We want a six-rotor, battery-powered drone that carries a pressure-washing lance up walls and windows. The buyers are city building departments and water companies. They buy by tender and throw out any bid that misses a written limit, so treat the numbers as hard. We expect to sell 500 a year, mid-priced: price counts in the scoring, but so do repair and downtime.

It has to lift 10 kg, which covers the lance kit and the hose hanging from it, and stay up 20 minutes with that load. The kit bolts on with four M4 screws, 130 mm apart across the aircraft and 100 mm along it, and hangs 280 mm below its mounting face. Without the kit, two people lift the drone out of a van, so 18 kg at most with the battery in. In the van it gets a floor space of 1.2 by 1.2 m under a shelf 0.7 m up, propellers still on. It takes off from one closed-off parking bay, so no more than 2.1 m across with everything turning. Apart from the kit's four screws, setting up, packing away and changing the battery must need no tools.

It works outdoors from -15 to 50 °C, in rain and its own spray; the tenders ask for IPX4. If one motor quits over a pavement, it must still come down under power. A city depot must be able to change a damaged arm, motor and all, with hand tools. For making it, we have a general machine shop, sheet metal, welding, printers and an electronics line, plus regular suppliers for mouldings, castings, forgings, extrusions, composites, rubber, springs and finishing.

---

## What 10 kg and 20 minutes ask for

I budget 15.6 kg for the aircraft, so take-off mass is 25.6 kg, or 251 N. Each rotor then hovers at 42 N. Load cases:

- **Full thrust:** 100 N per rotor, 2.4 times the weight in all.
- **One motor out:** the opposite rotor idles and four carry 251 / 4 = 63 N each.
- **Landing on one skid at 2 g:** 502 N on two legs, 251 N each.

Propellers are 610 mm. Their axes lie 647 mm from the centre at blade height, which leaves at least 37 mm between neighbouring tips and a swept circle of 1.90 m. Hovering loaded takes 3,550 W. A 12-cell, 33 Ah pack holds 44.4 × 33 = 1,465 Wh, so 20 minutes uses 81% of it.

## Getting it into the van

| Choice | Taken | Rejected |
|---|---|---|
| Packing down | Arms fold sideways: 1.05 × 0.94 × 0.59 m | Fixed arms: 1.39 m across the pods. Folding down: the pods hang 29 mm above the ground, and the two side ones clear the skid tubes by less than 8 mm |
| Arm lock | Screwed sleeve on a 1:20 cone | Cross pin: 0.1 mm of play at 20 mm radius becomes 2 mm at the rotor |
| Battery place | Under the hub, loaded from the tail | On the canopy: 592 + 115 = 707 mm, above the shelf |
| Hub | Moulded tub closed by a deck | Stacked plates: open sides, each needing a wall and seals |

## The fold joint

The fold pins stand nearly upright, 229 mm from the centre and 430 mm from the rotor. Lift therefore has no moment about them. Two short pins instead of one long one leave a 14 mm gap for the 9.4 mm wire bundle.

The sleeve leaves its M40 × 1.5 thread after about four turns, then slides back, 52 mm in all. Fork and knuckle form one cone, so tightening the sleeve aligns the arm. The knuckle's heel stops 0.6° past straight and does not fight the cone. Rubber rings hold a folded arm by friction, with an estimated 3 N m that is still to be tested. Arms fold round the hub, each behind the next, with both blades laid back along the arm.

The 32 × 29 mm carbon tube sees 100 N × 392 mm at the knuckle, or 37 MPa.

## Rotors and motors

| Axis | Needs | Has |
|---|---|---|
| Rotor, loaded hover | 2.8 × 42/100 = 1.2 N m | 1.5 N m rated |
| Rotor, full thrust, 6,000 rpm | 2.8 N m | 3 N m peak, but about 3 × 41/48 = 2.6 N m under the current limit below |
| Rotor, one motor out | 2.8 × 63/100 = 1.8 N m | above rated, below peak |
| Arm fold, lift moment | 43 N m | cone and sleeve, square to the pins |

The motors are direct-drive outrunners with no gearbox, brake or encoder. Thrust passes through the shaft's end screw into the lower of two 698 bearings and its shoulder. A wave washer preloads the pair.

A 33 g blade with its centre of mass at 123 mm pulls with 1.6 kN at 628 rad/s. Its eye has 100 mm² of section, so 16 MPa on average; the peak beside the hole, with fatigue and creep in warm, wet nylon, has to be worked out and then spin-tested. The blades swing on 9.95 mm posts milled in one piece with the yoke.

## Hub, bay and legs

The arms rise 8°, which costs 1% of lift. The deck closes the hub into a box: at full thrust an ear presses on it with about 100 N × 486/52 = 0.9 kN, taken by two dowels.

The tray's underside stands 337 mm above the ground, 57 mm more than the kit needs. The pack slides in on two strips between two guides, up to a third. A sprung plunger rises behind it and two straps hold it down.

The struts are 18 × 2 mm tube, splayed 20°. In the one-skid landing the lever to the socket's mouth is 144 mm: 251 × 144 / 363 mm³ = 100 MPa.

## Materials and processes

| Pieces | Material | Process, and what it asks |
|---|---|---|
| Hub | PA6-GF30 | Moulded, 1° draft on the walls; the sloping arm sockets are bored afterwards |
| Canopy | ASA | Moulded in a two-plate tool |
| Leg sockets, skid tees, blades | PA6-GF30 | Moulded; slides form the bores of sockets and tees, and the blade shanks are cored |
| Motor pod | Aluminium A380 | Die-cast, 3,000 a year; rim, motor seat and tube socket machined |
| Pod cover | PC | Moulded |
| Hinge fork, lock sleeve, motor base, bell cap | 6061-T6 | Turned; all but the sleeve milled |
| Arm knuckle | 7075-T6 | Turned, milled |
| Blade yoke | 7075-T6 | Milled |
| Rotor ring | Mild steel | Turned |
| Shaft, bearing spacer | Stainless 303 | Turned |
| Deck, hangers, yoke plate | 6061-T6 | Laser-cut |
| Floor cover, tray, antenna bracket | 5052-H32 | Laser-cut; the bracket is bent |
| Struts, rails | 6061-T6 tube | Sawn; rails drilled |
| Gaskets, lead grommets | EPDM; canopy gasket foam | Cut from sheet |
| Skid pads, controller damper | Foam | Cut |
| Window, guides, strips | Acrylic, acetal, PET | Cut from sheet |
| Two kinds of circuit board | FR4 | Placed and reflowed |

Laser cutting suits 500 trays or decks a year, as it needs no press tools. Bought in: carbon tubes, motor parts, bearings, pack, connectors, flight controller, power module, current sensor, receiver, satellite module and lamp.

## Power and wires

The pack plugs into a 250 A anti-spark socket in the hub floor; pulling that plug isolates the aircraft. Two 4 AWG leads feed a distribution board with six outlets, each fused at 30 A. Two 12 AWG wires and a signal pair run through each arm, gripped by a grommet at either end.

Each speed controller sits in its pod, where a thermal pad leads its heat into the casting. The compass stands at the tail, away from the main leads.

## Assembly and repair

1. Fit inserts, sleeves, dowels, window and lamp to the hub.
2. Screw in the floor cover with its board, then the socket, leg sockets and bay.
3. Clamp in the legs.
4. Build each motor, pod and arm on the bench. A tube pin and a dog-point screw set the rotor upright without a jig.
5. Bond and bolt the forks into the hub and plug in the arms.
6. Fit the deck, test without propellers, then close the canopy.
7. Load the battery, and pull its plug before screwing on the propellers.

To change an arm, the depot takes off canopy and deck, unplugs the arm, slides back the sleeve and draws the two fold pins by their M4 threads. The fork stays in the hub.

## Check against the brief

| Target | Verdict |
|---|---|
| 10 kg payload | Thrust met on paper: 2.4 times take-off weight at 44.4 V, less as the pack drains, since 6,000 rpm alone takes 6,000 / 150 = 40 V, and about 2.4 × 2.6/2.8 = 2.2 times under the current limit below. The tray's sag under load and the nylon leg sockets in a hard landing are to be tested. Missed where a 25 kg take-off limit applies |
| Kit bolts and 280 mm depth | Met: four M4 on 130 × 100 mm, 337 mm to the ground |
| 20 minutes loaded | To be tested; 81% of the pack on paper, and a cold pack gives less: we need its capacity at -15 °C from the supplier, and a pre-warmed or larger pack if that falls short |
| 18 kg | Met: 15.6 kg budgeted, about 16.3 kg by adding up the pieces |
| 2.1 m turning | Met: 1.90 m |
| 1.2 × 1.2 × 0.7 m packed | Met: 1.05 × 0.94 × 0.59 m |
| No tools for set-up, packing or battery | Met for plunger, straps and plug, which work by hand. Not shown for the sleeves: they are smooth in the model, and the torque to seat and free their cone must be compared with a wet hand's grip; if it is too much, they need a knurl |
| Powered descent on a lost motor | To be tested; thrust suffices, but four motors run above rated torque, and their heating and the yaw control are unproven. With the opposite rotor idling, yaw can be corrected one way only, so the flight controller must be set to give up heading and keep the aircraft level when a motor is lost, which isn't in the model yet; a turning descent with the hose on has to be tested |
| IPX4, -15 to 50 °C | To be tested |
| Arm change with hand tools | Met from the knuckle outward, missed for the fork: it is bonded in the hub, so a damaged one is no depot job. It must come out with hand tools, yet sit watertight and without play; what takes the arm's twist in place of the adhesive has to be worked out |
| 500 a year, mid price | Processes suit the volume; not costed, so the price per aircraft has to be added up before release. Downtime is open too, until an arm change has been timed |

Weak spots, of which the first two stay open:

- Take-off mass is 25.6 kg. Where rules draw a line at 25 kg, payload drops to 9.4 kg. Adding up the pieces and wires gives an estimate nearer 16.3 kg empty, which would make that 8.7 kg and take about 84% of the pack in 20 minutes; the scales must settle it. The 10 kg is then missed, so we must ask the buyers whether such a rule binds them.
- All motors at their own peak would draw 6 × 48 = 288 A for up to ten seconds, above the main plug's 250 A rating. Losing that plug in flight drops the aircraft, so each speed controller's firmware limits its draw to 41 A, 6 × 41 = 246 A in all; with only 4 A to spare, the plug's true current has to be measured, and so does the thrust this costs.
- The motor leads are soldered to the speed controller, so a depot without a soldering iron changes the whole arm.

The model that follows still has the bonded fork. It can't be released before the removable fork, the 25 kg question and the price are settled and the open tests are passed.

design.py (build123d, millimetres) builds the pieces and their assembly, and ends with product, the parts list, where each made piece names the folder of its shop programs. Its other words: bodies: what moves as one, the first standing still; joins: how the copies of a body hold; joints: a tree, each at 0 in the pose drawn; holds_by: the pair that keeps a setting, or hand, or load; stops: copies that meet at the end of a range; order: each copy with the way it comes from, and how far; show: about six seconds of the product at work; carries: the load of its use; yearly: how many are made in a year; spec: the ratings, loads, sizes and flows of such a product; drives: what moves each axis; tools: tool points with their payload; balances: it walks, flies, swims or balances; harnesses: wires and cables with their ends, holds and runs, cut to length; tolerances: datums, sizes and fits that matter, by piece. Part 1 of 3:

FILE: design.py
"""Hexacopter cleaning drone: 1,300 mm diagonal, 24 inch propellers, six arms that fold sideways. The nose is +y."""
import math
from functools import cache

from build123d import *

# ---- Layout
ARM_ANGLES = (60, 120, 180, 240, 300, 0)  # rotors 1, 3 and 5 turn anticlockwise
DIHEDRAL = 8
FOLD_R, FOLD_Z = 229, 498
FOLD_ANGLE = 90
ARM_LENGTH = 430  # fold pin to rotor axis
PROP_D = 610
CLEAR = {3: 3.4, 4: 4.5, 6: 6.4}  # clearance holes
INSERT_L, INSERT_D, INSERT_FLANGE = {3: 6, 4: 8}, {3: 4, 4: 5.6}, (7.9, 1)  # heat-set inserts and their holes; screws clamp on the flange of the M4 ones

# ---- Hub: z = 0 is its underside
HUB_Z, HUB_H, HUB_WALL, DRAFT = 463, 56, 2.8, 1
WAIST = [(139, 40), (136, 100), (120, 134), (60, 172), (44, 191), (22, 199)]  # a quarter of the plan
TAIL = WAIST[-1][1]
EAR_R, EAR_HALF = 196, 35
EAR = [(EAR_R, EAR_HALF), (180, EAR_HALF), (125, 47)]  # half of an ear's plan
BULKHEAD_R, BULKHEAD_H, EAR_RIBS = 148, 47, (160, 172)
POST_FOOT = 47.5
BORE_STOCK = 0.4  # the arm sockets are bored, as the moulding press has no slanted slides
SHELF = -3  # top of an ear's raised floor, from the arm's axis
RIB_T, RIB_H, RING_H, RING_RIBS, LANE = 2.2, 17, 11, (94.5, 120), 22
WELL_R, WELL_SCREW_R, FLOOR_COVER_R = 70, 76, 82
GASKET_STOP_D = 6.6  # the screws are tightened on these pads, which set the gaskets' squeeze
KEY_BOLT_X, KEY_BOLT_Z, KEY_BOLT_HOLE = -44, -17.6, 4.2  # from the fold pin, along and across the arm
WINDOW_W, WINDOW_H, WINDOW_T, WINDOW_Z = 31, 15, 1.5, 38
INLET_Y, INLET_W, INLET_D, INLET_PITCH = 140, 44, 20, 58  # battery socket
BOSS_D, LIMITER_D = 12, 6  # the hangers' screws are tightened on steel sleeves in their bosses

# ---- Canopy: z = 0 is its rim
SEAM = 1
CANOPY_Z, CANOPY_H, CANOPY_WALL, CANOPY_LEAN = HUB_Z + HUB_H + SEAM, 72, 2.2, 18
ARCH_R = 430  # the crown's radius from nose to tail
CREST, FOOT, SHOULDER, BRIM = (45, 66), (60, 53), (105, 43), (150, 25)  # across the crown
BRIM_R, EAR_TOP, EAR_LEAN, EAR_TIP_LEAN = 7, 19.5, 20, 13
CANOPY_SCREW_R, CANOPY_SEAT, POST_TOP = 185, 18.5, 16

# ---- Fold joint: x runs out along the arm from the pin
SPIGOT_D, SPIGOT_END, FORK_SEAT = 34, -82, -33
THREAD_D, THREAD_PITCH, THREAD_X = 40, 1.5, (23, 29.5)  # M40 x 1.5 on the knuckle
BARREL_D, BARREL_END, CABLE_BORE = 40.2, 20, 24.5
TAPER, SPOT_FACE_D = 1 / 20, 44  # fork and knuckle form one cone, on which the sleeve is screwed home without play
FORK_GAP, LUG_END, LUG_R, LEAF_GAP, PORT_W = 27, 15, 16, 14, 24
BARREL_R = BARREL_D / 2
HEEL, STOP_END, STOP_RUNOUT = 19.2, 19.5, 8  # pin to the fork's floor, which a flat of the barrel meets when folded
HEEL_PLAY, OVER_ANGLE = 0.2, 0.6  # the heel stops just past straight, so that the cone alone aligns the arm
PIN_D, PIN_L, PIN_SEAT, PIN_PILOT, BUSH_D, BUSH_L, END_PLAY = 6, 12, 8, 4, 8, 6, 0.15
BRAKE_D, BRAKE_CORD, BRAKE_GROOVE = 20, 3, (4, 2.25)  # a rubber ring in each leaf rubs on its lug: together they hold a folded arm with 3 N m or more
SEAL_D, SEAL_CORD, SEAL_X, SEAL_GROOVE = 40, 1.5, -24, 2
NECK_D, NECK_RAMP, NECK_END, PLUG_END = 37.8, 3.5, 38, 85
SLEEVE_D, SLEEVE_MOUTH, SLEEVE_GRIP, SLEEVE_TRAVEL = 48, -29, (-25, 10), 52
TUBE_D, TUBE_BORE = 32, 29
TUBE_HOLE_X, TUBE_HOLE_D, TUBE_PIN = 34, 2.55, (2.5, 4)  # a hole near each end of the tube sets the rotor upright
GROMMET_D, GROMMET_L, BUNDLE_D = 30, 8, 9.4

# ---- Motor pod: the origin is where the rotor's axis meets the arm's
POD_R, POD_TOP, POD_RIM, POD_WALL, POD_CEILING = 39, 17, -13, 2.2, 14
SOCKET_D, SOCKET_BORE, SOCKET_MOUTH, SOCKET_FLOOR, POD_PORT = 37.5, 32.1, -94, -42, 20
POD_LUGS, POD_LUG_W, POD_LUG_Z, POD_LUG_SEAT, POD_LUG_GAP = (-88, -68), 15, -24, 6, 2.6
SLIT, SLIT_END, SAW_D, SAW_Z = 1.5, -66, 40, -34.5
BLEND_X, BLEND_END, BLEND_HALF = -49, (-32, 21.9), 10  # the cheeks that run from the socket into the pod's side
POD_KEY_X, POD_KEY_TOP, POD_KEY_BOSS_D, DOG_D, DOG_L = SOCKET_FLOOR - TUBE_HOLE_X, 20.5, 8, 2.5, 2  # a dog-point screw clocks the pod on its tube
PILOT_FLOOR, SHAFT_WAY, COVER_VENT_D = 14.8, 14, 4
POD_SCREW_R, ESC_SCREW_R, ESC_SCREWS = 34, 28, (0, 112, 248)
ESC_R, ESC_Z, BOARD_T = 34, 11, 1.6
THERMAL_PAD, THERMAL_PAD_X, THERMAL_PAD_T = (15.4, 42), 16.5, 3.5  # it lies behind all six transistors
LEAD_X, LEAD_SLOT, LEAD_LEDGE, LEAD_PITCH, LEAD_HOLE = 19.5, (19, 8), 1.5, 5.4, 2.4  # the phase leads' way
POD_GROMMET_D, POD_GROMMET_L, POD_GROMMET_X, LEAD_GROMMET_HOLE, LEAD_GROMMET_OVER = 22, 5, -39.5, 3.4, 0.6
POD_GASKET, GASKET_HOLE, GASKET_T, GASKET_FITTED, COVER_T, COVER_DISH = (75.4, 58.4), 3.2, 1, 0.8, 2, 1.5

# ---- Motor, in the pod's coordinates
BELL_D, RING_BORE, RING_Z, CAP_TOP = 63, 60, (20.5, 43), 45.5
BASE_RIM, PILOT_D, PILOT_Z, POST_D, POST_Z, MOTOR_SCREW_R = 20, 22, 15, 24, 37, 15
STATOR_D, STATOR_Z, STATOR_YOKE, SLOTS, POLES, AIR_GAP = 55, (22.5, 38.5), 37, 24, 28, 0.5
SHAFT_D, BEARING_D, BEARING_W, RACE_D, COLLAR_TOP = 8, 19, 6, 11.5, 38  # 698 bearings
SEAT_D, RING_PRESS, SHAFT_PRESS = BEARING_D + 0.02, 0.06, 0.025  # the lower bearing is bonded in its seat; the upper one slides in its own
PRELOAD_GAP, BASE_SEAL_D, BASE_SEAL_H = 1, 60, 1.15  # room for the upper bearing's wave washer; rebate for the O-ring on the pod
CAP_HUB_D, CAP_HUB_Z, SHAFT_PILOT = 31, 39.5, 1.5  # the propeller's screws go into this hub, and the shaft's end centres it
VENTS, VENT_D, VENT_R = 6, 9, 21.5
RIM_SLOTS, RIM_SLOT_W, RIM_SLOT_H, RIM_SLOT_R = 12, 6, 0.9, 30

# ---- Propeller
BLADE_BOLT_R, SHIM_T = 14.5, 0.5
ROOT_D, ROOT_T = 20, 10  # eye and shank are stout for a nylon moulding: 16 MPa across the eye at 6,000 rpm
SHANK_POCKET, SHANK_POCKET_W, SHANK_WEB = (7.4, 25), 9.6, 3.6  # the shank is cored to an H, like a connecting rod
PIVOT_D, EYE_BORE, EYE_CORE = 9.95, 10, 9.6  # a post of the yoke takes each blade's pull of 1.6 kN
YOKE_D, YOKE_T, YOKE_BOSS_D, YOKE_BOSS_TAP, PLATE_W, PLATE_T = 34, 4, 6.4, 5.5, 16, 2
PROP_SCREWS, PROP_SCREW_SEAT, PROP_SCREW_BORE = (11, 23), 2.5, 6.5  # four M3 into the bell
BLADE_Z = CAP_TOP + YOKE_T + SHIM_T + ROOT_T / 2
WAVE_FITTED = 0.7  # 1.2 high when free
PLATE_Z = BLADE_Z + ROOT_T / 2 + WAVE_FITTED
BLADE_SWING = [-120, 120]  # on its post, until the shank meets the yoke's boss
BLADE_L = PROP_D / 2 - BLADE_BOLT_R
# from the bolt: station, leading edge, trailing edge, pitch angle, thickness, thickness of the edges
BLADE = [(3, 9.3, -9.3, 0, 9, 6), (15, 9.5, -9.5, 2, 7, 4.5), (27, 9.6, -10.5, 10, 5.2, 2.4), (39, 10.5, -18, 15, 4.6, 1.2), (51, 11.5, -33, 16, 4.2, 0.8), (63, 12, -36, 16, 3.8, 0.8),
         (140, 10.5, -28, 13, 2.8, 0.8), (215, 9, -20, 10, 2, 0.8), (280, 7.5, -13, 8, 1.4, 0.8), (BLADE_L, 6.5, -12, 8, 1.2, 0.8)]

# ---- Landing gear
TRACK, SKID_L, SPLAY, LEG_Y = 514, 434, 20, 70
LEG_D, LEG_WALL, LEG_BORE, FITTING_D, LEG_ROOT_D = 18, 2, 18.1, 23.5, 27
SKID_D, SKID_BORE, TEE_D = 20, 20.2, 25.5
PAD_D, PAD_BORE, PAD_L = 33, 19, 122
LEG_X = TRACK / 2 - (HUB_Z - PAD_D / 2) * math.tan(math.radians(SPLAY))  # where a strut's axis meets the hub
LEG_SOCKET_L, LEG_STOP, LEG_SLIT, LEG_FLANGE, LEG_SCREWS, LEG_CLAMP = 54, 6, 26, (42, 46, 4), (30, 36), (17, -46)
TEE_L, TEE_H, TEE_STOP, TEE_SLIT, TEE_CLAMP, CLAMP_HALF, NUT_SEAT = 44, 42, 12, 17, (16, 34), 5, 3.2
STRUT_L = (HUB_Z - PAD_D / 2) / math.cos(math.radians(SPLAY)) - LEG_STOP - TEE_STOP

# ---- Battery bay
RAIL_X, RAIL_Z, RAIL_D, RAIL_WALL, RAIL_L, RAIL_HOLES = 98, 331, 12, 2, 288, (-125, 0, 125)
HANGER_X, HANGER_Y, HANGER_T, HANGER_W, HANGER_EYE, HANGER_BORE, HANGER_TAP = 86, 99, 8, 12, 23, 12.1, 10
HANGER_SCREWS, HANGER_FOOT = (78, 112), 14  # a wide foot on two screws takes the bay's sway
TRAY_W, TRAY_L, SHEET_T, TRAY_Z = 208, 280, 2, RAIL_Z + RAIL_D / 2
PAYLOAD_HOLES, CLINCH_D = (130, 100), 5.4  # four M4 nuts
PACK_W, PACK_L, PACK_STEP, PACK_H, PACK_TOP_L = 98, 226, 64, 115, 206
STRIP_X, STRIP_W, STRIP_T = 42.5, 12, 2  # the pack slides in from the tail on two strips
GUIDE_W, GUIDE_L, GUIDE_T, GUIDE_PITCH, GUIDE_PLAY = 10, 120, 8, 96, 0.5  # between two bars, up to a third
LATCH_HOLE, LATCH_PIN, LATCH_BODY, LATCH_KNOB, LATCH_STROKE = 8.3, 6.3, (10.3, 15), (12.7, 5), 8  # and a sprung plunger rises behind it
PACK_Z = TRAY_Z + SHEET_T + STRIP_T
STRAP_Y, STRAP_W, STRAP_T = 90, 20, 1.5  # they slip over the pack's ends, clear of the floor cover

# ---- Electronics
FLOOR_COVER_Z = HUB_Z - GASKET_FITTED - SHEET_T
PDB_APOTHEM, PDB_SCREW_R, PDB_SCREWS, PDB_STANDOFF, STUD_X = 54, 54, (30, 150, 210, 330), 16, 12
PDB_SIGNAL_Y, PDB_MOTORS, PDB_FEED = 13, (0, -23), (11, -22)  # sockets
ESC_POWER_PADS, ESC_SIGNAL_PADS = (-13, 0), (-14, -7.4)
PDB_Z, STANDOFF_D, STANDOFF_FLOOR = FLOOR_COVER_Z + PDB_STANDOFF, 4.2, PDB_STANDOFF - 6.5
DECK_SEAT, DECK_SCREW_Y, DECK_TONGUE, DECK_SLOT = 52, 25, [(177, 32), (118, 32)], (100, 26, 58)
DECK_DOWEL, DECK_DOWEL_X = (5, 16), 169  # reamed through deck and hub together
SENSOR, SENSOR_Y, SENSOR_PITCH, SENSOR_FOOT, SENSOR_WINDOW = (30, 12, 30), 92, 42, 3, 16
DECK_Z = HUB_Z + DECK_SEAT
DECK_TOP = DECK_Z + SHEET_T
CONTROLLER, POWER_MODULE, RECEIVER, MODULE_X, DAMPER_T = (46, 70, 18), (30, 48, 14), (28, 46, 12), 68, 3
GNSS_D, GNSS_H, BRACKET_Y, BRACKET_W, BRACKET_H, BRACKET_FOOT, BRACKET_TOP, BEND_R = 50, 14, 110, 30, 20, 16, 52, 2
LAMP = (38, 10, 22)


def tan(degrees):
    return math.tan(math.radians(degrees))


def polar(r, degrees):
    return r * math.cos(math.radians(degrees)), r * math.sin(math.radians(degrees))


def turned(point, degrees):
    return polar(math.hypot(*point), math.degrees(math.atan2(point[1], point[0])) + degrees)


def on_cone(x):
    """The fold joint's (radius, station) at x."""
    return BARREL_R + (BARREL_END - x) * TAPER / 2, x


def corners(w, l, x=0, y=0):
    return [(x + i * w / 2, y + j * l / 2) for i in (1, -1) for j in (1, -1)]


UP = (Align.CENTER, Align.CENTER, Align.MIN)
DOWN = (Align.CENTER, Align.CENTER, Align.MAX)
ARM_IN_HUB = Pos(FOLD_R, 0, FOLD_Z - HUB_Z) * Rot(0, -DIHEDRAL, 0)
WINDOW_IN_HUB = Pos(0, -TAIL + (HUB_H - WINDOW_Z) * tan(DRAFT), WINDOW_Z) * Rot(90 + DRAFT, 0, 0)  # z points out of the tail
LEG_HOLES = [p for x, y in corners(2 * LEG_X, 2 * LEG_Y) for p in corners(*LEG_SCREWS, x, y)]
HANGER_HOLES = [p for x in HANGER_SCREWS for p in corners(2 * x, 2 * HANGER_Y)]
WELL_HOLES = [polar(WELL_SCREW_R, a + 30) for a in ARM_ANGLES]
CANOPY_HOLES = [polar(CANOPY_SCREW_R, a) for a in ARM_ANGLES]
INLET_HOLES = [(s * INLET_PITCH / 2, INLET_Y) for s in (1, -1)]
DECK_HOLES = [turned((EAR_RIBS[0], y), a) for a in ARM_ANGLES for y in (DECK_SCREW_Y, -DECK_SCREW_Y)]
DOWEL_HOLES = [turned((DECK_DOWEL_X, y), a) for a in ARM_ANGLES for y in (DECK_SCREW_Y, -DECK_SCREW_Y)]
DOWEL_FLOOR = DECK_SEAT + SHEET_T + 1 - DECK_DOWEL[1]
SENSOR_HOLES = [(STUD_X + s * SENSOR_PITCH / 2, SENSOR_Y) for s in (1, -1)]
PDB_HOLES = [polar(PDB_SCREW_R, a) for a in PDB_SCREWS]
BRACKET_FEET = [(s * 9, 10) for s in (1, -1)]
BRACKET_HOLES = [(x, y - BRACKET_Y) for x, y in BRACKET_FEET]
TRAY_HOLES = [(s * RAIL_X, y) for s in (1, -1) for y in RAIL_HOLES]
GUIDES = [(reach / 2 + GUIDE_PLAY + GUIDE_W / 2, angle) for reach, angle in ((PACK_W, 0), (PACK_L, 90), (PACK_W, 180))]
GUIDE_HOLES = [turned((r, s * GUIDE_PITCH / 2), angle) for r, angle in GUIDES for s in (1, -1)]
LATCH_Y = -PACK_L / 2 - GUIDE_PLAY - LATCH_PIN / 2
POD_HOLES = [polar(POD_SCREW_R, 45 + 90 * k) for k in range(4)]
MOTOR_HOLES = [polar(MOTOR_SCREW_R, 72 * k) for k in range(1, 5)]  # the phase leads take the fifth place
PROP_HOLES = corners(*PROP_SCREWS)
ESC_HOLES = [polar(ESC_SCREW_R, a) for a in ESC_SCREWS]

# ---- Turned outlines (radius, station), each in rising order of stations; C is the lead-in chamfer
C = 0.5
HEEL_R = HEEL - HEEL_PLAY
FORK_OUT = [(SPIGOT_D / 2 - 0.06 - C, SPIGOT_END), (SPIGOT_D / 2 - 0.06, SPIGOT_END + C), (SPIGOT_D / 2 - 0.06, FORK_SEAT), on_cone(FORK_SEAT), on_cone(LUG_END - 4), (BARREL_R - 1, LUG_END)]
FORK_IN = [(TUBE_BORE / 2 + C, SPIGOT_END), (TUBE_BORE / 2, SPIGOT_END + C), (TUBE_BORE / 2, -26), (CABLE_BORE / 2, -23), (CABLE_BORE / 2, LUG_END)]
KNUCKLE_OUT = [on_cone(-HEEL_R), on_cone(BARREL_END - C), (THREAD_D / 2, BARREL_END), (NECK_D / 2, BARREL_END), (NECK_D / 2, THREAD_X[0]), (THREAD_D / 2, THREAD_X[0]), (THREAD_D / 2, THREAD_X[1] - 1),
               (NECK_D / 2, THREAD_X[1]), (NECK_D / 2, NECK_END - NECK_RAMP), (TUBE_D / 2 + 0.2, NECK_END), (TUBE_BORE / 2 - 0.1, NECK_END), (TUBE_BORE / 2 - 0.1, PLUG_END - C), (TUBE_BORE / 2 - 0.1 - C, PLUG_END)]
KNUCKLE_WEB = 21  # the bore ends here, and an oval port leads on between the leaves
KNUCKLE_IN = [(0, -HEEL_R), (0, KNUCKLE_WEB), (CABLE_BORE / 2, KNUCKLE_WEB), (CABLE_BORE / 2, PLUG_END - C), (CABLE_BORE / 2 + C, PLUG_END)]
SLEEVE_OUT = [(SLEEVE_D / 2 - 1, SLEEVE_MOUTH), (SLEEVE_D / 2, SLEEVE_MOUTH + 2.5), (SLEEVE_D / 2, 12), (21.8, THREAD_X[1] - C), (21.8 - C, THREAD_X[1])]
SLEEVE_IN = [(on_cone(SLEEVE_MOUTH)[0] + C, SLEEVE_MOUTH), on_cone(SLEEVE_MOUTH + 1.5), on_cone(THREAD_X[0]), (THREAD_D / 2, THREAD_X[0]), (THREAD_D / 2, THREAD_X[1])]
BASE_OUT = [(PILOT_D / 2 - 0.02 - C, PILOT_Z), (PILOT_D / 2 - 0.02, PILOT_Z + C), (PILOT_D / 2 - 0.02, POD_TOP), (BASE_SEAL_D / 2, POD_TOP), (BASE_SEAL_D / 2, POD_TOP + BASE_SEAL_H),
            (BELL_D / 2, POD_TOP + BASE_SEAL_H), (BELL_D / 2, BASE_RIM), (STATOR_YOKE / 2, BASE_RIM), (STATOR_YOKE / 2, STATOR_Z[0]), (POST_D / 2 - 0.02, STATOR_Z[0]), (POST_D / 2 - 0.02, POST_Z - C), (POST_D / 2 - 0.02 - C, POST_Z)]
PRELOAD_Z = POST_Z - BEARING_W - PRELOAD_GAP
BASE_IN = [(SEAT_D / 2 + C, PILOT_Z), (SEAT_D / 2, PILOT_Z + C), (SEAT_D / 2, PILOT_Z + BEARING_W), (8.5, PILOT_Z + BEARING_W),
           (8.5, PRELOAD_Z), (SEAT_D / 2, PRELOAD_Z), (SEAT_D / 2, POST_Z - C), (SEAT_D / 2 + C, POST_Z)]
CAP_SPIGOT = RING_Z[1] - 2
CAP_OUT = [(7, COLLAR_TOP), (8.5, CAP_HUB_Z), (CAP_HUB_D / 2, CAP_HUB_Z), (CAP_HUB_D / 2 + 1, CAP_SPIGOT), ((RING_BORE + RING_PRESS) / 2 - 0.3, CAP_SPIGOT), ((RING_BORE + RING_PRESS) / 2, CAP_SPIGOT + 0.3),
           ((RING_BORE + RING_PRESS) / 2, RING_Z[1]), (BELL_D / 2, RING_Z[1]), (BELL_D / 2, CAP_TOP - 0.8), (BELL_D / 2 - 0.8, CAP_TOP)]
CAP_IN = [(SHAFT_D / 2, COLLAR_TOP), (SHAFT_D / 2, CAP_TOP)]
RING_OUT = [(BELL_D / 2 - 0.3, RING_Z[0]), (BELL_D / 2, RING_Z[0] + 0.3), (BELL_D / 2, RING_Z[1])]
RING_IN = [(RING_BORE / 2 + 0.3, RING_Z[0]), (RING_BORE / 2, RING_Z[0] + 0.3), (RING_BORE / 2, RING_Z[1])]
SHAFT_END, SHAFT_TOP, SHAFT_TAP = PILOT_Z + 0.3, CAP_TOP + SHAFT_PILOT, 10.5
SHAFT_OUT = [(SHAFT_D / 2 - C, SHAFT_END), (SHAFT_D / 2, SHAFT_END + C), (SHAFT_D / 2, POST_Z), (RACE_D / 2, POST_Z), (RACE_D / 2, COLLAR_TOP), ((SHAFT_D + SHAFT_PRESS) / 2, COLLAR_TOP),
             ((SHAFT_D + SHAFT_PRESS) / 2, CAP_TOP - 1), (SHAFT_D / 2 - 0.03, CAP_TOP - C), (SHAFT_D / 2 - 0.03, SHAFT_TOP - 0.3), (SHAFT_D / 2 - 0.33, SHAFT_TOP)]
SPACER_L = POST_Z - PILOT_Z - 2 * BEARING_W
SPACER_OUT, SPACER_IN = [(5.5, 0), (5.5, SPACER_L)], [(4.1, 0), (4.1, SPACER_L)]


# ---- Sketches and bodies that several pieces use
def polygon(points, plane=Plane.XY, radius=0):
    turning = sum(a[0] * b[1] - a[1] * b[0] for a, b in zip(points, points[1:] + points[:1]))
    with BuildSketch(plane) as sketch:
        Polygon(*(points if turning > 0 else points[::-1]), align=None)
        if radius:
            fillet(sketch.vertices(), radius)
    return sketch.sketch


def inset(points, by):
    """An anticlockwise outline with each side moved inward."""
    moved = []
    for a, b, c in zip(points[-1:] + points[:-1], points, points[1:] + points[:1]):
        m, n = (Vector(p[1] - q[1], q[0] - p[0]).normalized() for p, q in ((a, b), (b, c)))
        shift = (m + n) * (by / (1 + m.dot(n)))
        moved.append((b[0] + shift.X, b[1] + shift.Y))
    return moved


def both_sides(half):
    return [(x, -y) for x, y in half[::-1]] + half


PLAN = both_sides(WAIST + [(-x, y) for x, y in WAIST[::-1]])


def drafted(points, low, high, radius=0):
    """A prism between two (height, inset) levels of an outline."""
    with BuildPart() as part:
        loft([polygon(inset(points, by), Plane.XY.offset(z), radius) for z, by in (low, high)], ruled=True)
    return part.part


def peg(d, z0, z1, draft=DRAFT):
    """A boss or cored hole: d across at z0, narrowing toward z1."""
    with BuildPart() as part:
        revolve(polygon([(0, z0), (d / 2, z0), (d / 2 - abs(z1 - z0) * tan(draft), z1), (0, z1)], Plane.XZ), Axis.Z)
    return part.part


def rib(a, b, height, thickness=RIB_T):
    """A drafted rib that stands on z = 0 from a to b; thickness is at its top."""
    side = Vector(b[1] - a[1], a[0] - b[0]).normalized() * (thickness / 2)
    points = [(p[0] + s * side.X, p[1] + s * side.Y) for p, s in ((a, 1), (b, 1), (b, -1), (a, -1))]
    return drafted(points, (0, -height * tan(0.6)), (height, 0))


def round_x(*outline):
    """A solid of revolution about x, through (radius, station) points."""
    with BuildPart() as part:
        revolve(polygon([(0, outline[0][1]), *outline, (0, outline[-1][1])], Plane.YX), Axis.X)
    return part.part


def make_ring(outside, bore, length, z=0):
    with BuildPart() as part:
        with BuildSketch(Plane.XY.offset(z)):
            Circle(outside / 2)
            Circle(bore / 2, mode=Mode.SUBTRACT)
        extrude(amount=length)
    return part.part


# ---- Hub and canopy
@cache
def tub(wall):
    """The hub's outer form, or with a wall the room inside it."""
    levels = [(z, wall + (HUB_H - z) * tan(DRAFT)) for z in (wall, HUB_H + wall)]
    with BuildPart() as part:
        add(drafted(PLAN, *levels, 12))
        with PolarLocations(0, 6):
            add(drafted(both_sides(EAR), *levels, 4 - wall))
    return part.part


def under_shelf(drop):
    with BuildPart() as part:
        with Locations(ARM_IN_HUB * Pos(-60, 0, SHELF - drop)):
            Box(120, 120, 60, align=DOWN)
    return part.part


def arm_socket(wall=HUB_WALL):
    r = SPIGOT_D / 2 + wall
    return ARM_IN_HUB * round_x((r, SPIGOT_END - 6), (r, FORK_SEAT))


def arch(r):
    """An arch along the arm, with drafted legs."""
    with BuildPart() as part:
        with BuildSketch(Plane.YZ.offset(SPIGOT_END)):
            Circle(r)
            Trapezoid(2 * (r + 45 * tan(DRAFT)), 45, 90 - DRAFT, align=(Align.CENTER, Align.MAX))
        extrude(amount=-SPIGOT_END)
    return ARM_IN_HUB * part.part


@cache
def ear_core():
    """What stands inside an ear: its raised floor, the bulkheads across it, and the saddle and hood that take the arm's moment."""
    with BuildPart() as part:
        add(drafted(both_sides(EAR), (0, 1), (HUB_H, 1 + HUB_H * tan(DRAFT))))
        add(under_shelf(0), mode=Mode.INTERSECT)
        add(arm_socket(-BORE_STOCK), mode=Mode.SUBTRACT)
        add(drafted(both_sides([(EAR_R, 60), (BULKHEAD_R, 60)]), (0, 0), (HUB_H, 0)), mode=Mode.INTERSECT)
        for x in EAR_RIBS:
            half = EAR_HALF + (EAR[1][0] - x) * (EAR[2][1] - EAR_HALF) / (EAR[1][0] - EAR[2][0]) - 2.4
            add(rib((x, -half), (x, half), DECK_SEAT - 0.5, 2.4))
        for y in (DECK_SCREW_Y, -DECK_SCREW_Y):  # the deck's bosses, and the webs that brace them
            add(rib((BULKHEAD_R, y), (EAR_R - 3, y), DECK_SEAT - 1))
            add(Pos(EAR_RIBS[0], y) * drafted([polar(BOSS_D / 2, 22.5 + 45 * k) for k in range(8)], (0, -DECK_SEAT * tan(0.6)), (DECK_SEAT, 0)))
            add(rib((EAR_RIBS[0], y), (DECK_DOWEL_X + 5, y), DECK_SEAT, 9))
        add(arch(SPIGOT_D / 2 + HUB_WALL) & drafted(both_sides([(EAR_R - 3, 25), (EAR_RIBS[-1], 25)]), (0, 0), (HUB_H, 0)))
        add(rib((EAR_R - 3, -24), (EAR_R - 3, 24), HUB_H - 1, 2.4))  # backs the spot face
        add(rib((EAR_RIBS[-1], 0), (EAR_R - 3, 0), DECK_SEAT - 1, 2.4))  # ties the canopy's post
    return part.part


@cache
def ear_pocket():
    """The cored pockets under an ear's raised floor."""
    start = BULKHEAD_R + 1.5 - HUB_WALL - 1
    half = EAR_HALF + (EAR[1][0] - start) * (EAR[2][1] - EAR_HALF) / (EAR[1][0] - EAR[2][0])
    with BuildPart() as part:
        add(drafted(both_sides([*EAR[:2], (start, half)]), (-1, HUB_WALL + 0.7), (39, HUB_WALL + 0.7 + 40 * tan(DRAFT)), 1.5))
        add(under_shelf(HUB_WALL), mode=Mode.INTERSECT)
        add(arm_socket(), mode=Mode.SUBTRACT)
        for x in EAR_RIBS:
            add(Pos(0, 0, 30) * Rot(180, 0, 0) * rib((x, -50), (x, 50), 32), mode=Mode.SUBTRACT)
        add(Pos(0, 0, 30) * Rot(180, 0, 0) * rib((EAR_RIBS[-1], 0), (EAR_R, 0), 32, SPIGOT_D + 5), mode=Mode.SUBTRACT)  # the hood's legs
    return part.part


@cache
def hub_room():
    """The room in the hub, less the ribs and bosses that stand in it."""
    hexagon = [polar(BULKHEAD_R / math.cos(math.radians(30)), 30 + 60 * k) for k in range(6)]
    root = 1 + BULKHEAD_H * tan(0.6)
    bulkhead = drafted(hexagon, (0, -root), (BULKHEAD_H, -1)) - drafted(hexagon, (0, root), (BULKHEAD_H, 1))
    rings = [make_turned((r - t / 2 - 0.2, 0), (r + t / 2 + 0.2, 0), (r + t / 2, RING_H), (r - t / 2, RING_H)) for r, t in ((WELL_R + 1, 3), *((r, RIB_T) for r in RING_RIBS))]
    lanes = [Rot(0, 0, a) * rib((math.sqrt((WELL_R + 1.4) ** 2 - LANE ** 2), y), (BULKHEAD_R, y), RIB_H - 1) for a in ARM_ANGLES for y in (LANE, -LANE)]
    ties = [rib((x, y), (math.copysign(WAIST[0][0], x), y), RIB_H - 1) for x, y in LEG_HOLES if abs(x) < LEG_X]
    bosses = [Pos(x, y) * peg(d, 0, h) for d, h, holes in ((BOSS_D, RIB_H, LEG_HOLES + HANGER_HOLES), (9, RIB_H, SENSOR_HOLES), (9, RING_H + 1, WELL_HOLES + INLET_HOLES)) for x, y in holes]
    with BuildPart() as part:
        add(tub(HUB_WALL))
        with PolarLocations(0, 6):
            add(ear_core(), mode=Mode.SUBTRACT)
        add([bulkhead, *rings, *lanes, *ties, *bosses], mode=Mode.SUBTRACT)
    return part.part


def fork_seat():
    """The bore for a fork, and the spot face that stands square to the arm."""
    return ARM_IN_HUB * round_x((SPIGOT_D / 2, SPIGOT_END - 4), (SPIGOT_D / 2, FORK_SEAT), (SPOT_FACE_D / 2, FORK_SEAT), (SPOT_FACE_D / 2, FORK_SEAT + 6))


def window_seat(more=0):
    """The lamp's opening, with a rebate for its window."""
    with BuildPart() as part:
        for less, depth in ((-0.3, WINDOW_T), (4, 2 * HUB_WALL)):
            with BuildSketch(Plane(WINDOW_IN_HUB).offset(1 + more)):
                RectangleRounded(WINDOW_W - less, WINDOW_H - less, 2)
            extrude(amount=-depth - 1 - more)
    return part.part


def canopy_post():
    """Carries the insert for a canopy screw; it stands on the hood."""
    top = HUB_H + SEAM + POST_TOP
    return make_turned((0, POST_FOOT), (4.1, POST_FOOT), (3.8, top), (0, top))


def under_hood():
    """The window in the saddle through which the hood's underside is moulded."""
    with BuildPart() as part:
        loft([polygon(both_sides([(EAR_R - 3.3 - z * tan(0.6), 25), (EAR_RIBS[-1] + 0.5 + z * tan(0.6), 25)]), Plane.XY.offset(z)) for z in (-1, HUB_H)], ruled=True)
        add(arch(SPIGOT_D / 2 - BORE_STOCK), mode=Mode.INTERSECT)
    return part.part


def well():
    """The opening in the floor through which the distribution board goes in."""
    return peg(2 * WELL_R + 0.4, -1, RING_H + 1)


def hub_holes(from_above):
    """Cored holes for inserts, dowels and sleeves."""
    top, (flange, sunk) = HUB_H + SEAM + POST_TOP, INSERT_FLANGE
    cored = [(DECK_HOLES, peg(flange + 0.2, DECK_SEAT, DECK_SEAT - sunk, 0) + peg(INSERT_D[4], DECK_SEAT, DECK_SEAT - INSERT_L[4] - 1, 0) + peg(5.4, DECK_SEAT, 23, 0.6)),
             (DOWEL_HOLES, peg(DECK_DOWEL[0] - 0.6, DECK_SEAT, 25, 0.6)), (SENSOR_HOLES, peg(INSERT_D[3], RIB_H, RIB_H - INSERT_L[3] - 1, 0) + peg(3.8, RIB_H, HUB_WALL)),
             (CANOPY_HOLES, peg(INSERT_D[3], top, top - INSERT_L[3], 0) + peg(3.8, top, POST_FOOT + 1.5, 0.6))] if from_above else [
        (LEG_HOLES, peg(flange + 0.2, 0, sunk, 0) + peg(INSERT_D[4], 0, INSERT_L[4] + 1, 0) + peg(5.4, 0, RIB_H - 2.5)),
        (WELL_HOLES + INLET_HOLES, peg(INSERT_D[3], -GASKET_FITTED, RING_H - 1.5, 0)), (HANGER_HOLES, peg(LIMITER_D - 0.08, 0, RIB_H, 0))]
    return [Pos(x, y) * hole for places, hole in cored for x, y in places]


@cache
def hub_outside():
    with BuildPart() as part:
        add(tub(0))
        with PolarLocations(0, 6):
            add([ear_pocket(), under_hood()], mode=Mode.SUBTRACT)
        with Locations(*WELL_HOLES, *INLET_HOLES):
            add(peg(GASKET_STOP_D, 0, -GASKET_FITTED, 5))
        add(well(), mode=Mode.SUBTRACT)
        with Locations((0, INLET_Y, -1)):
            Box(INLET_W + 0.6, INLET_D + 0.6, HUB_WALL + 2, align=UP, mode=Mode.SUBTRACT)
    return part.part


def make_hub():
    with BuildPart() as part:
        add(hub_outside())
        add([hub_room(), window_seat()], mode=Mode.SUBTRACT)
        with Locations(*CANOPY_HOLES):
            add(canopy_post())
        add(hub_holes(True) + hub_holes(False) + [Rot(0, 0, a) * fork_seat() for a in ARM_ANGLES], mode=Mode.SUBTRACT)
        with Locations(*DOWEL_HOLES):
            add(peg(DECK_DOWEL[0] - 0.05, DECK_SEAT, DOWEL_FLOOR - 2, 0), mode=Mode.SUBTRACT)
        with Locations(*[Rot(0, 0, a) * ARM_IN_HUB * Pos(KEY_BOLT_X, 0, KEY_BOLT_Z) for a in ARM_ANGLES]):
            Cylinder(KEY_BOLT_HOLE / 2, 2 * EAR_HALF + 2, rotation=(90, 0, 0), mode=Mode.SUBTRACT)
    return part.part


@cache
def dome(wall):
    """The canopy's outer form, or with a wall the room under it."""
    left = lambda p: (-p[0], p[1])
    crest, foot, shoulder, brim = ((x - 0.45 * wall, z - 0.95 * wall) for x, z in (CREST, FOOT, SHOULDER, BRIM))
    with BuildSketch(Plane.XZ) as crown:
        with BuildLine():
            ThreePointArc(crest, (0, CANOPY_H - wall), left(crest))
            Line(left(crest), left(foot))
            ThreePointArc(left(foot), left(shoulder), left(brim))
            Polyline(left(brim), (-brim[0], -30), (brim[0], -30), brim)
            ThreePointArc(brim, shoulder, foot)
            Line(foot, crest)
        make_face()
        fillet(crown.vertices().filter_by_position(Axis.Y, foot[1] - 1, CANOPY_H), 10)
    arch = Axis((0, 0, CANOPY_H - ARCH_R), (1, 0, 0))
    with BuildPart() as ear:
        loft([polygon(inset(both_sides([(x - z * tan(EAR_TIP_LEAN) * (x == EAR_R), y - z * tan(EAR_LEAN)) for x, y in [*EAR[:2], (103, 51.8)]]), wall), Plane.XY.offset(z), 4 - wall)
              for z in (-wall, 36)], ruled=True)
        split(bisect_by=Plane(Pos(CANOPY_SCREW_R, 0, EAR_TOP - wall) * Rot(0, DIHEDRAL, 0)), keep=Keep.BOTTOM)
        fillet(ear.faces().sort_by(Axis.Z)[-1].edges(), 3 - wall)
    with BuildPart() as part:
        revolve(crown.sketch.rotate(arch, -36), arch, 72)
        add(drafted(PLAN, *[(z, wall / math.cos(math.radians(CANOPY_LEAN)) + z * tan(CANOPY_LEAN)) for z in (-wall, CANOPY_H + 1)], 12), mode=Mode.INTERSECT)
        crown_edges = [e for f in part.faces() if f.bounding_box().min.Z > 1 for e in f.edges()]
        fillet([e for e in crown_edges if crown_edges.count(e) == 1], BRIM_R - wall)
        with PolarLocations(0, 6):
            add(ear.part)
    return part.part


def canopy_boss():
    return peg(9, CANOPY_SEAT - 0.3, POST_TOP, 3)


def canopy_hole():
    return make_turned((0, POST_TOP), (2.1, POST_TOP), (2.15, CANOPY_SEAT), (3.8, CANOPY_SEAT), (4, CANOPY_SEAT + 3), (0, CANOPY_SEAT + 3))


def make_canopy():
    with BuildPart() as part:
        add(dome(0))
        add(dome(CANOPY_WALL), mode=Mode.SUBTRACT)
        with Locations(*CANOPY_HOLES):
            add(canopy_boss())
            add(canopy_hole(), mode=Mode.SUBTRACT)
    return part.part


def rim_outline(by):
    with BuildSketch() as sketch:
        add(polygon(inset(PLAN, by), radius=12))
        with PolarLocations(0, 6):
            add(polygon(inset(both_sides(EAR), by), radius=max(4 - by, 1)))
    return sketch.sketch


def make_canopy_gasket():
    with BuildPart() as part:
        extrude(rim_outline(0.3) - rim_outline(3.8), 1.5 * SEAM)
    return part.part


def make_lamp_window():
    with BuildPart() as part:
        with BuildSketch():
            RectangleRounded(WINDOW_W, WINDOW_H, 2)
        extrude(amount=WINDOW_T)
    return part.part


def make_floor_cover():
    with BuildPart() as part:
        with BuildSketch():
            Circle(FLOOR_COVER_R)
            with Locations(*WELL_HOLES):
                Circle(CLEAR[3] / 2 + 0.2, mode=Mode.SUBTRACT)
            with Locations(*PDB_HOLES):
                Circle(STANDOFF_D / 2, mode=Mode.SUBTRACT)  # for self-clinching M3 standoffs
            Circle(3, mode=Mode.SUBTRACT)  # breather
        extrude(amount=SHEET_T)
    return part.part


def make_floor_gasket():
    with BuildPart() as part:
        with BuildSketch():
            Circle(FLOOR_COVER_R)
            Circle(WELL_R, mode=Mode.SUBTRACT)
            with Locations(*WELL_HOLES):
                Circle(GASKET_STOP_D / 2 + 0.2, mode=Mode.SUBTRACT)
        extrude(amount=GASKET_T)
    return part.part


def make_socket_gasket():
    with BuildPart() as part:
        with BuildSketch():
            RectangleRounded(INLET_PITCH + 11, INLET_D + 6, 4)
            Rectangle(INLET_W, INLET_D, mode=Mode.SUBTRACT)
            with GridLocations(INLET_PITCH, 0, 2, 1):
                Circle(GASKET_STOP_D / 2 + 0.2, mode=Mode.SUBTRACT)
        extrude(amount=GASKET_T)
    return part.part


# ---- Fold joint
def make_hinge_fork():
    with BuildPart() as part:
        revolve(polygon(FORK_OUT + FORK_IN[::-1], Plane.YX), Axis.X)
        with Locations((-HEEL, 0, 0)):
            Box(50, 50, FORK_GAP, align=(Align.MIN, Align.CENTER, Align.CENTER), mode=Mode.SUBTRACT)
        with BuildSketch():  # the lugs end round about the pin
            Rectangle(25, 50, align=(Align.MIN, Align.CENTER))
            Circle(LUG_R, mode=Mode.SUBTRACT)
        extrude(amount=25, both=True, mode=Mode.SUBTRACT)
        Cylinder(BUSH_D / 2, 50, mode=Mode.SUBTRACT)
        add(Rot(0, 90, 0) * make_ring(50, SEAL_D, SEAL_GROOVE, SEAL_X - SEAL_GROOVE / 2), mode=Mode.SUBTRACT)  # O-ring
        with Locations((KEY_BOLT_X, 0, KEY_BOLT_Z + 2)):  # the key bolt lies in this notch
            Box(KEY_BOLT_HOLE - 0.1, 40, 5, align=DOWN, mode=Mode.SUBTRACT)
    return part.part


LEAF_TOP = FORK_GAP / 2 - END_PLAY
KNUCKLE_SHOULDER = LUG_R + 0.5
BRAKE_R, BRAKE_FLOOR = (BRAKE_D + BRAKE_CORD) / 2, LEAF_TOP - BRAKE_GROOVE[1]
TUBE_PIN_X, TUBE_L = NECK_END + TUBE_HOLE_X, ARM_LENGTH + SOCKET_FLOOR - NECK_END


def make_arm_knuckle():
    with BuildPart() as part:
        revolve(polygon(KNUCKLE_OUT + KNUCKLE_IN[::-1], Plane.YX), Axis.X)
        with BuildSketch(Plane.XZ):  # two leaves, with the wires' way between them
            with Locations((KNUCKLE_SHOULDER, 0)):
                Rectangle(50, 50, align=(Align.MAX, Align.CENTER))
                Rectangle(50, 2 * LEAF_TOP, align=(Align.MAX, Align.CENTER), mode=Mode.SUBTRACT)
                Rectangle(50, LEAF_GAP, align=(Align.MAX, Align.CENTER))
        extrude(amount=25, both=True, mode=Mode.SUBTRACT)
        with BuildSketch():  # one corner is round to swing past the fork's floor; the square one is the stop
            Rectangle(25, 25, align=(Align.MAX, Align.MIN))
            Circle(HEEL_R, mode=Mode.SUBTRACT)
            SlotCenterPoint((STOP_END / 2, HEEL + STOP_RUNOUT), (STOP_END, HEEL + STOP_RUNOUT), 2 * STOP_RUNOUT)
        extrude(amount=25, both=True, mode=Mode.SUBTRACT)
        with BuildSketch(Plane.YZ.offset(KNUCKLE_SHOULDER)):
            SlotOverall(PORT_W, LEAF_GAP)
        extrude(amount=KNUCKLE_WEB - KNUCKLE_SHOULDER, mode=Mode.SUBTRACT)
        Cylinder(PIN_PILOT / 2, 50, mode=Mode.SUBTRACT)
        with Locations(Rot(0, 0, 0), Rot(180, 0, 0)):  # each pin stops on a shoulder, clear of the wires
            add(peg(PIN_D - 0.02, PIN_SEAT, LEAF_TOP, 0), mode=Mode.SUBTRACT)
            add(make_ring(2 * BRAKE_R + BRAKE_GROOVE[0], 2 * BRAKE_R - BRAKE_GROOVE[0], BRAKE_GROOVE[1], BRAKE_FLOOR), mode=Mode.SUBTRACT)
        add(Pos(TUBE_PIN_X, 0) * peg(TUBE_PIN[0] - 0.02, 0, -TUBE_D / 2, 0), mode=Mode.SUBTRACT)
    return part.part


def make_arm_tube():
    """It runs along z, with one hole toward +x and one toward -x, so that either end fits the knuckle."""
    with BuildPart() as part:
        add(make_ring(TUBE_D, TUBE_BORE, TUBE_L))
        with Locations(Pos(0, 0, TUBE_HOLE_X) * Rot(0, 90, 0), Pos(0, 0, TUBE_L - TUBE_HOLE_X) * Rot(0, -90, 0)):
            Cylinder(TUBE_HOLE_D / 2, TUBE_D, align=UP, mode=Mode.SUBTRACT)
    return part.part


def make_lock_sleeve():
    with BuildPart() as part:
        revolve(polygon(SLEEVE_OUT + SLEEVE_IN[::-1], Plane.YX), Axis.X)
    return part.part


# ---- Motor pod
POD_STOCK = 0.4


def pod_room(wall=POD_WALL):
    with BuildPart() as part:
        add(peg(2 * (POD_R - 0.2 - wall), POD_RIM - 2, POD_CEILING + POD_WALL - wall, 2))
        fillet(part.edges().sort_by(Axis.Z)[-1], 1.5)
    return part.part


def socket_core():
    r, floor = SOCKET_BORE / 2 - 0.25, SOCKET_FLOOR - POD_STOCK
    return round_x((r, SOCKET_MOUTH), (r - 1.1, floor), (POD_PORT / 2 + C, floor), (POD_PORT / 2, -32))


@cache
def pod_casting():
    top, rim = POD_TOP + POD_STOCK, POD_RIM - POD_STOCK
    with BuildPart() as lug:
        add(drafted(both_sides([(5.5, POD_LUG_W / 2), (-5.5, POD_LUG_W / 2)]), (POD_LUG_Z - 4.6, 0.6), (-12, 0)))
        fillet(lug.edges().group_by(Axis.Z)[0].filter_by(Axis.Y), 4.5)
        add(drafted(both_sides([(8, POD_LUG_GAP / 2), (-8, POD_LUG_GAP / 2)]), (POD_LUG_Z - 5, -0.3), (-SOCKET_D / 2 - 0.3, 0)), mode=Mode.SUBTRACT)
    with BuildPart() as part:
        revolve(polygon([(0, rim), (POD_R + rim * tan(1.3), rim), (POD_R, 0), (POD_R - top * tan(1.3), top), (0, top)], Plane.XZ), Axis.Z)
        fillet(part.edges().sort_by(Axis.Z)[-1], 2)
        add(round_x((SOCKET_D / 2, SOCKET_MOUTH), (SOCKET_D / 2, SOCKET_FLOOR + 1), (14, -POD_R + 4)))
        cheeks = both_sides([BLEND_END, (BLEND_X, SOCKET_D / 2 - 0.3)])
        loft([polygon(inset(cheeks, by), Plane.XY.offset(z)) for z, by in ((-BLEND_HALF, 3), (0, 0), (BLEND_HALF, 3))], ruled=True)
        add(Pos(POD_KEY_X, 0) * peg(POD_KEY_BOSS_D + 1, SOCKET_BORE / 2, POD_KEY_TOP, 6))
        with Locations(*[(x, 0, 0) for x in POD_LUGS]):
            add(lug.part)
        add(pod_room(), mode=Mode.SUBTRACT)
        with PolarLocations(POD_SCREW_R, 4, 45):  # the cover's bosses grow out of the wall
            add(drafted(both_sides([(3, 3.4), (-1.4, 3.1), (-3.1, 1.3)]), (rim, 0), (POD_CEILING + 1, -0.9)))
        with Locations(*ESC_HOLES):
            add(peg(6.6, POD_CEILING + 1, ESC_Z, 5))
        add(socket_core(), mode=Mode.SUBTRACT)
    return part.part


def lead_slot(z, more=0):
    with BuildSketch(Plane.XY.offset(z)) as sketch:
        with Locations((LEAD_X, 0)):
            SlotOverall(LEAD_SLOT[0] + more, LEAD_SLOT[1] + more, rotation=90)
    return sketch.sketch


def make_lead_grommet():
    """Fills the motor base's slot to the brim and rests on the pod's ledge, so that rain runs off."""
    with BuildPart() as part:
        extrude(lead_slot(0, LEAD_GROMMET_OVER), BASE_RIM - POD_TOP)
        with Locations(*[(LEAD_X, k * LEAD_PITCH) for k in (-1, 0, 1)]):
            Hole(LEAD_GROMMET_HOLE / 2)
    return part.part


POD_TAP = 7


def make_motor_pod():
    with BuildPart() as part:
        add(pod_casting())
        add(peg(2 * POD_R - 1, POD_TOP, POD_TOP + 1, 0), mode=Mode.SUBTRACT)
        add(peg(2 * POD_R, POD_RIM, POD_RIM - 5, 0), mode=Mode.SUBTRACT)
        add(round_x((SOCKET_BORE / 2 + C, SOCKET_MOUTH), (SOCKET_BORE / 2, SOCKET_MOUTH + C), (SOCKET_BORE / 2, SOCKET_FLOOR)), mode=Mode.SUBTRACT)
        add([peg(PILOT_D, PILOT_FLOOR, POD_TOP, 0), peg(SHAFT_WAY, POD_CEILING, POD_TOP, 0), Pos(POD_KEY_X, 0) * peg(4, 0, POD_KEY_TOP, 0)], mode=Mode.SUBTRACT)
        extrude(lead_slot(POD_CEILING, -2 * LEAD_LEDGE), POD_TOP - POD_CEILING, mode=Mode.SUBTRACT)
        with Locations(*MOTOR_HOLES):
            add(peg(CLEAR[4], POD_CEILING, POD_TOP, 0), mode=Mode.SUBTRACT)
        with Locations(*ESC_HOLES):
            add(peg(3, ESC_Z, POD_TOP, 0), mode=Mode.SUBTRACT)
        with Locations(*POD_HOLES):
            add(peg(3, POD_RIM, POD_RIM + POD_TAP, 0), mode=Mode.SUBTRACT)
            add(peg(2.5, POD_RIM, POD_RIM + POD_TAP + 2, 0), mode=Mode.SUBTRACT)
        with BuildSketch(Plane.XZ):  # the clamp's slit, with the saw's run-out
            SlotCenterPoint((SOCKET_MOUTH, SAW_Z), (SLIT_END, SAW_Z), SAW_D)
        extrude(amount=SLIT / 2, both=True, mode=Mode.SUBTRACT)
        with Locations(*[Pos(x, 0, POD_LUG_Z) * Rot(-90, 0, 0) for x in POD_LUGS]):
            add(peg(3, 0, -POD_LUG_W / 2, 0), mode=Mode.SUBTRACT)
            add(peg(CLEAR[3], 0, POD_LUG_SEAT, 0), mode=Mode.SUBTRACT)
            add(peg(6.5, POD_LUG_SEAT, POD_LUG_W / 2, 0), mode=Mode.SUBTRACT)
    return part.part


def make_pod_cover():
    """z = 0 is the face on the gasket; the lip round it seats on the pod."""
    r, dish = POD_R - 0.4, COVER_DISH
    with BuildPart() as part:
        revolve(polygon([(0, -dish), (25, -dish), (28, 0), (r - 0.8, 0), (r - 0.7, GASKET_FITTED), (r - 0.05, GASKET_FITTED), (r, 0),
                         (r - 0.1, C - COVER_T), (r - 0.1 - C, -COVER_T), (28.5, -COVER_T), (25.5, -COVER_T - dish), (0, -COVER_T - dish)], Plane.XZ), Axis.Z)
        with Locations(*POD_HOLES):
            Hole(CLEAR[3] / 2)
        Hole(COVER_VENT_D / 2)  # under the breather
    return part.part


def make_pod_gasket():
    with BuildPart() as part:
        with BuildSketch():
            Circle(POD_GASKET[0] / 2)
            Circle(POD_GASKET[1] / 2, mode=Mode.SUBTRACT)
            with Locations(*POD_HOLES):
                Circle(GASKET_HOLE / 2, mode=Mode.SUBTRACT)
        extrude(amount=GASKET_T)
    return part.part


ESC_NOTCH_R = 4.8


def make_speed_controller():  # the bare board, parts on +z
    with BuildPart() as part:
        with BuildSketch():
            Circle(ESC_R)
            with Locations(*POD_HOLES):
                Circle(ESC_NOTCH_R, mode=Mode.SUBTRACT)
            with Locations(*ESC_HOLES):
                Circle(1.6, mode=Mode.SUBTRACT)
            with Locations(*[(LEAD_X, k * LEAD_PITCH) for k in (-1, 0, 1)]):
                Circle(LEAD_HOLE / 2, mode=Mode.SUBTRACT)
        extrude(amount=BOARD_T)
    return part.part


def make_thermal_pad():
    with BuildPart() as part:
        with BuildSketch():
            with Locations((THERMAL_PAD_X, 0)):
                RectangleRounded(*THERMAL_PAD, 5)
            with Locations((LEAD_X + LEAD_SLOT[1] / 2, 0)):
                RectangleRounded(2 * LEAD_SLOT[1] - 2 * LEAD_LEDGE, LEAD_SLOT[0] - 2 * LEAD_LEDGE, 2, mode=Mode.SUBTRACT)
        extrude(amount=THERMAL_PAD_T)
    return part.part


# ---- Motor
def make_motor_base():
    with BuildPart() as part:
        revolve(polygon(BASE_OUT + BASE_IN[::-1], Plane.XZ), Axis.Z)
        with Locations(*MOTOR_HOLES):
            add(peg(4, POD_TOP, STATOR_Z[0], 0), mode=Mode.SUBTRACT)
        extrude(lead_slot(POD_TOP), STATOR_Z[0] - POD_TOP, mode=Mode.SUBTRACT)
    return part.part

def make_bell_cap():
    with BuildPart() as part:
        revolve(polygon(CAP_OUT + CAP_IN[::-1], Plane.XZ), Axis.Z)
        with Locations((0, 0, CAP_TOP)):
            with PolarLocations(VENT_R, VENTS, 30):
                Hole(VENT_D / 2)
            with Locations(*PROP_HOLES):
                Hole(1.5)
        with BuildSketch(Plane.XY.offset(CAP_SPIGOT)):  # air and water are flung out through these
            with PolarLocations(RIM_SLOT_R + RIM_SLOT_W / 2, RIM_SLOTS, 180 / RIM_SLOTS):
                SlotCenterToCenter(RIM_SLOT_W, RIM_SLOT_W)
        extrude(amount=RING_Z[1] + RIM_SLOT_H - CAP_SPIGOT, mode=Mode.SUBTRACT)
    return part.part


def make_rotor_ring():
    with BuildPart() as part:
        revolve(polygon(RING_OUT + RING_IN[::-1], Plane.XZ), Axis.Z)
    return part.part


def make_motor_shaft():
    with BuildPart() as part:
        revolve(polygon([(0, SHAFT_END), *SHAFT_OUT, (0, SHAFT_TOP)], Plane.XZ), Axis.Z)
        add(peg(4, SHAFT_END, SHAFT_END + SHAFT_TAP, 0), mode=Mode.SUBTRACT)
        add(peg(3.3, SHAFT_END, SHAFT_END + SHAFT_TAP + 2, 0), mode=Mode.SUBTRACT)
    return part.part


def make_bearing_spacer():
    with BuildPart() as part:
        revolve(polygon(SPACER_OUT + SPACER_IN[::-1], Plane.XZ), Axis.Z)
    return part.part


TOOTH_W, COIL_R, COIL_HEAD = 2.2, (19.2, 25.8), 1.2


def make_stator_core():
    with BuildPart() as part:
        with BuildSketch(Plane.XY.offset(STATOR_Z[0])):
            Circle(STATOR_D / 2)
            Circle(STATOR_D / 2 - 1.2, mode=Mode.SUBTRACT)
            with PolarLocations(STATOR_D / 2, SLOTS, 180 / SLOTS):
                Rectangle(4, 1.8, mode=Mode.SUBTRACT)
            with PolarLocations((STATOR_D + STATOR_YOKE) / 4 - 0.5, SLOTS):
                Rectangle((STATOR_D - STATOR_YOKE) / 2, TOOTH_W)
            Circle(STATOR_YOKE / 2)
            Circle(POST_D / 2, mode=Mode.SUBTRACT)
        extrude(amount=STATOR_Z[1] - STATOR_Z[0])
    return part.part


def make_stator_winding():  # 24 coils and the ring of wire that links them
    stack = STATOR_Z[1] - STATOR_Z[0]
    with BuildPart() as coil:
        with BuildSketch(Plane.YZ.offset(COIL_R[0])):
            Rectangle(4.8, stack + 2 * COIL_HEAD)
            Rectangle(TOOTH_W, stack, mode=Mode.SUBTRACT)
        extrude(amount=COIL_R[1] - COIL_R[0])
    with BuildPart() as part:
        add(make_ring(2 * COIL_R[0] + 5, 2 * COIL_R[0] - 0.6, 1.2, STATOR_Z[0] - COIL_HEAD - 0.8))
        with Locations((0, 0, sum(STATOR_Z) / 2)):
            with PolarLocations(0, SLOTS):
                add(coil.part)
    return part.part


def make_rotor_magnets():  # arc magnets on their spacing ring
    with BuildPart() as part:
        with BuildSketch(Plane.XY.offset(STATOR_Z[0])):
            Circle(RING_BORE / 2 - 0.02)
            Circle(STATOR_D / 2 + AIR_GAP, mode=Mode.SUBTRACT)
            with PolarLocations(STATOR_D / 2 + AIR_GAP, POLES):
                Rectangle(3, 1.2, mode=Mode.SUBTRACT)
        extrude(amount=STATOR_Z[1] - STATOR_Z[0])
    return part.part


# ---- Propeller
def blade_row(x):
    a, b = next(((a, b) for a, b in zip(BLADE, BLADE[1:]) if x <= b[0]), BLADE[-2:])
    return [u + (v - u) * (x - a[0]) / (b[0] - a[0]) for u, v in zip(a[1:], b[1:])]


def blade_point(x, chord, side, hand):
    """On the aerofoil at station x: chord runs from 0 (leading edge) to 1; side is 1 above, -1 below, 0 on the camber line; hand is 1 for anticlockwise."""
    lead, trail, pitch, thick, edge = blade_row(x)
    y, c = lead + (trail - lead) * chord, min(max(chord, 0), 1)
    camber = 0.12 * (lead - trail) * c * (1 - c) * min(pitch / 8, 1)
    half = edge / 2 + (thick - edge) * 1.3 * math.sqrt(c) * (1 - c)
    return x, hand * y, y * tan(pitch) + camber + side * half


BLADE_STATIONS = [BLADE[0][0] + (BLADE_L - BLADE[0][0]) * k / 24 for k in (0, 0.5, *range(1, 25))]


def aerofoil(x):
    upper, lower = ([blade_point(x, c, side, 1)[1:] for c in (0, 0.05, 0.15, 0.33, 0.55, 0.8, 1)] for side in (1, -1))
    with BuildSketch(Plane.YZ.offset(x)) as sketch:
        with BuildLine():
            for skin in (upper, lower):
                add(Edge.make_spline([Vector(*p) for p in skin], parameters=[0, 0.07, 0.17, 0.35, 0.56, 0.8, 1]))
            Line(upper[0], lower[0])
            Line(upper[-1], lower[-1])
        make_face()
    return sketch.sketch


@cache
def blade_body():
    r, half, (near, far), side = ROOT_D / 2, ROOT_T / 2, SHANK_POCKET, SHANK_POCKET_W / 2
    pocket = both_sides([(far, side - 3), (far - 6, side), (near - 1.6, side), (near, 1.5)])
    with BuildPart() as part:
        loft([aerofoil(x) for x in BLADE_STATIONS])
        add(Rot(0, 0, 180) * make_turned((0, -half), (r - half * tan(DRAFT), -half), (r, 0), (r - half * tan(DRAFT), half), (0, half)))
        add([drafted(pocket, (s * SHANK_WEB / 2, 0.3), (s * (half + 1), 0)) for s in (1, -1)], mode=Mode.SUBTRACT)
    return part.part


def make_blade_ccw():
    with BuildPart() as part:
        add(blade_body())
        Hole(EYE_BORE / 2)
    return part.part


def make_blade_cw():
    with BuildPart() as part:
        mirror(make_blade_ccw(), Plane.XZ)
    return part.part


YOKE_H = PLATE_Z - CAP_TOP  # the screws are tightened on boss and posts; a wave washer gives each blade its friction
FLANK_ANGLE = math.degrees(math.acos((YOKE_D - ROOT_D) / 2 / BLADE_BOLT_R))
YOKE_FLANK = [(BLADE_BOLT_R + polar(ROOT_D / 2, FLANK_ANGLE)[0], polar(ROOT_D / 2, FLANK_ANGLE)[1]), polar(YOKE_D / 2, FLANK_ANGLE)]  # a tangent from an end to the middle disc


def make_propeller_yoke():
    with BuildPart() as part:
        with BuildSketch():
            Circle(YOKE_D / 2)
            with GridLocations(2 * BLADE_BOLT_R, 0, 2, 1):
                Circle(ROOT_D / 2)
            with PolarLocations(0, 2):
                add(polygon(both_sides(YOKE_FLANK)))
        extrude(amount=YOKE_T)
        Cylinder(YOKE_BOSS_D / 2, YOKE_H, align=UP)
        with GridLocations(2 * BLADE_BOLT_R, 0, 2, 1):
            Cylinder(PIVOT_D / 2, YOKE_H, align=UP)
            Hole(2)
        with Locations(*[(x, y, YOKE_T) for x, y in PROP_HOLES]):
            CounterBoreHole(CLEAR[3] / 2, PROP_SCREW_BORE / 2, YOKE_T - PROP_SCREW_SEAT)
        add([peg(SHAFT_D, 0, SHAFT_PILOT + 0.4, 0), peg(3, YOKE_H, YOKE_H - YOKE_BOSS_TAP, 0), peg(2.5, YOKE_H, YOKE_H - YOKE_BOSS_TAP - 2, 0)], mode=Mode.SUBTRACT)
    return part.part


def make_propeller_plate():
    with BuildPart() as part:
        with BuildSketch():
            SlotCenterToCenter(2 * BLADE_BOLT_R, PLATE_W)
            Circle(CLEAR[3] / 2, mode=Mode.SUBTRACT)
            with GridLocations(2 * BLADE_BOLT_R, 0, 2, 1):
                Circle(2.15, mode=Mode.SUBTRACT)
        extrude(amount=PLATE_T)
    return part.part
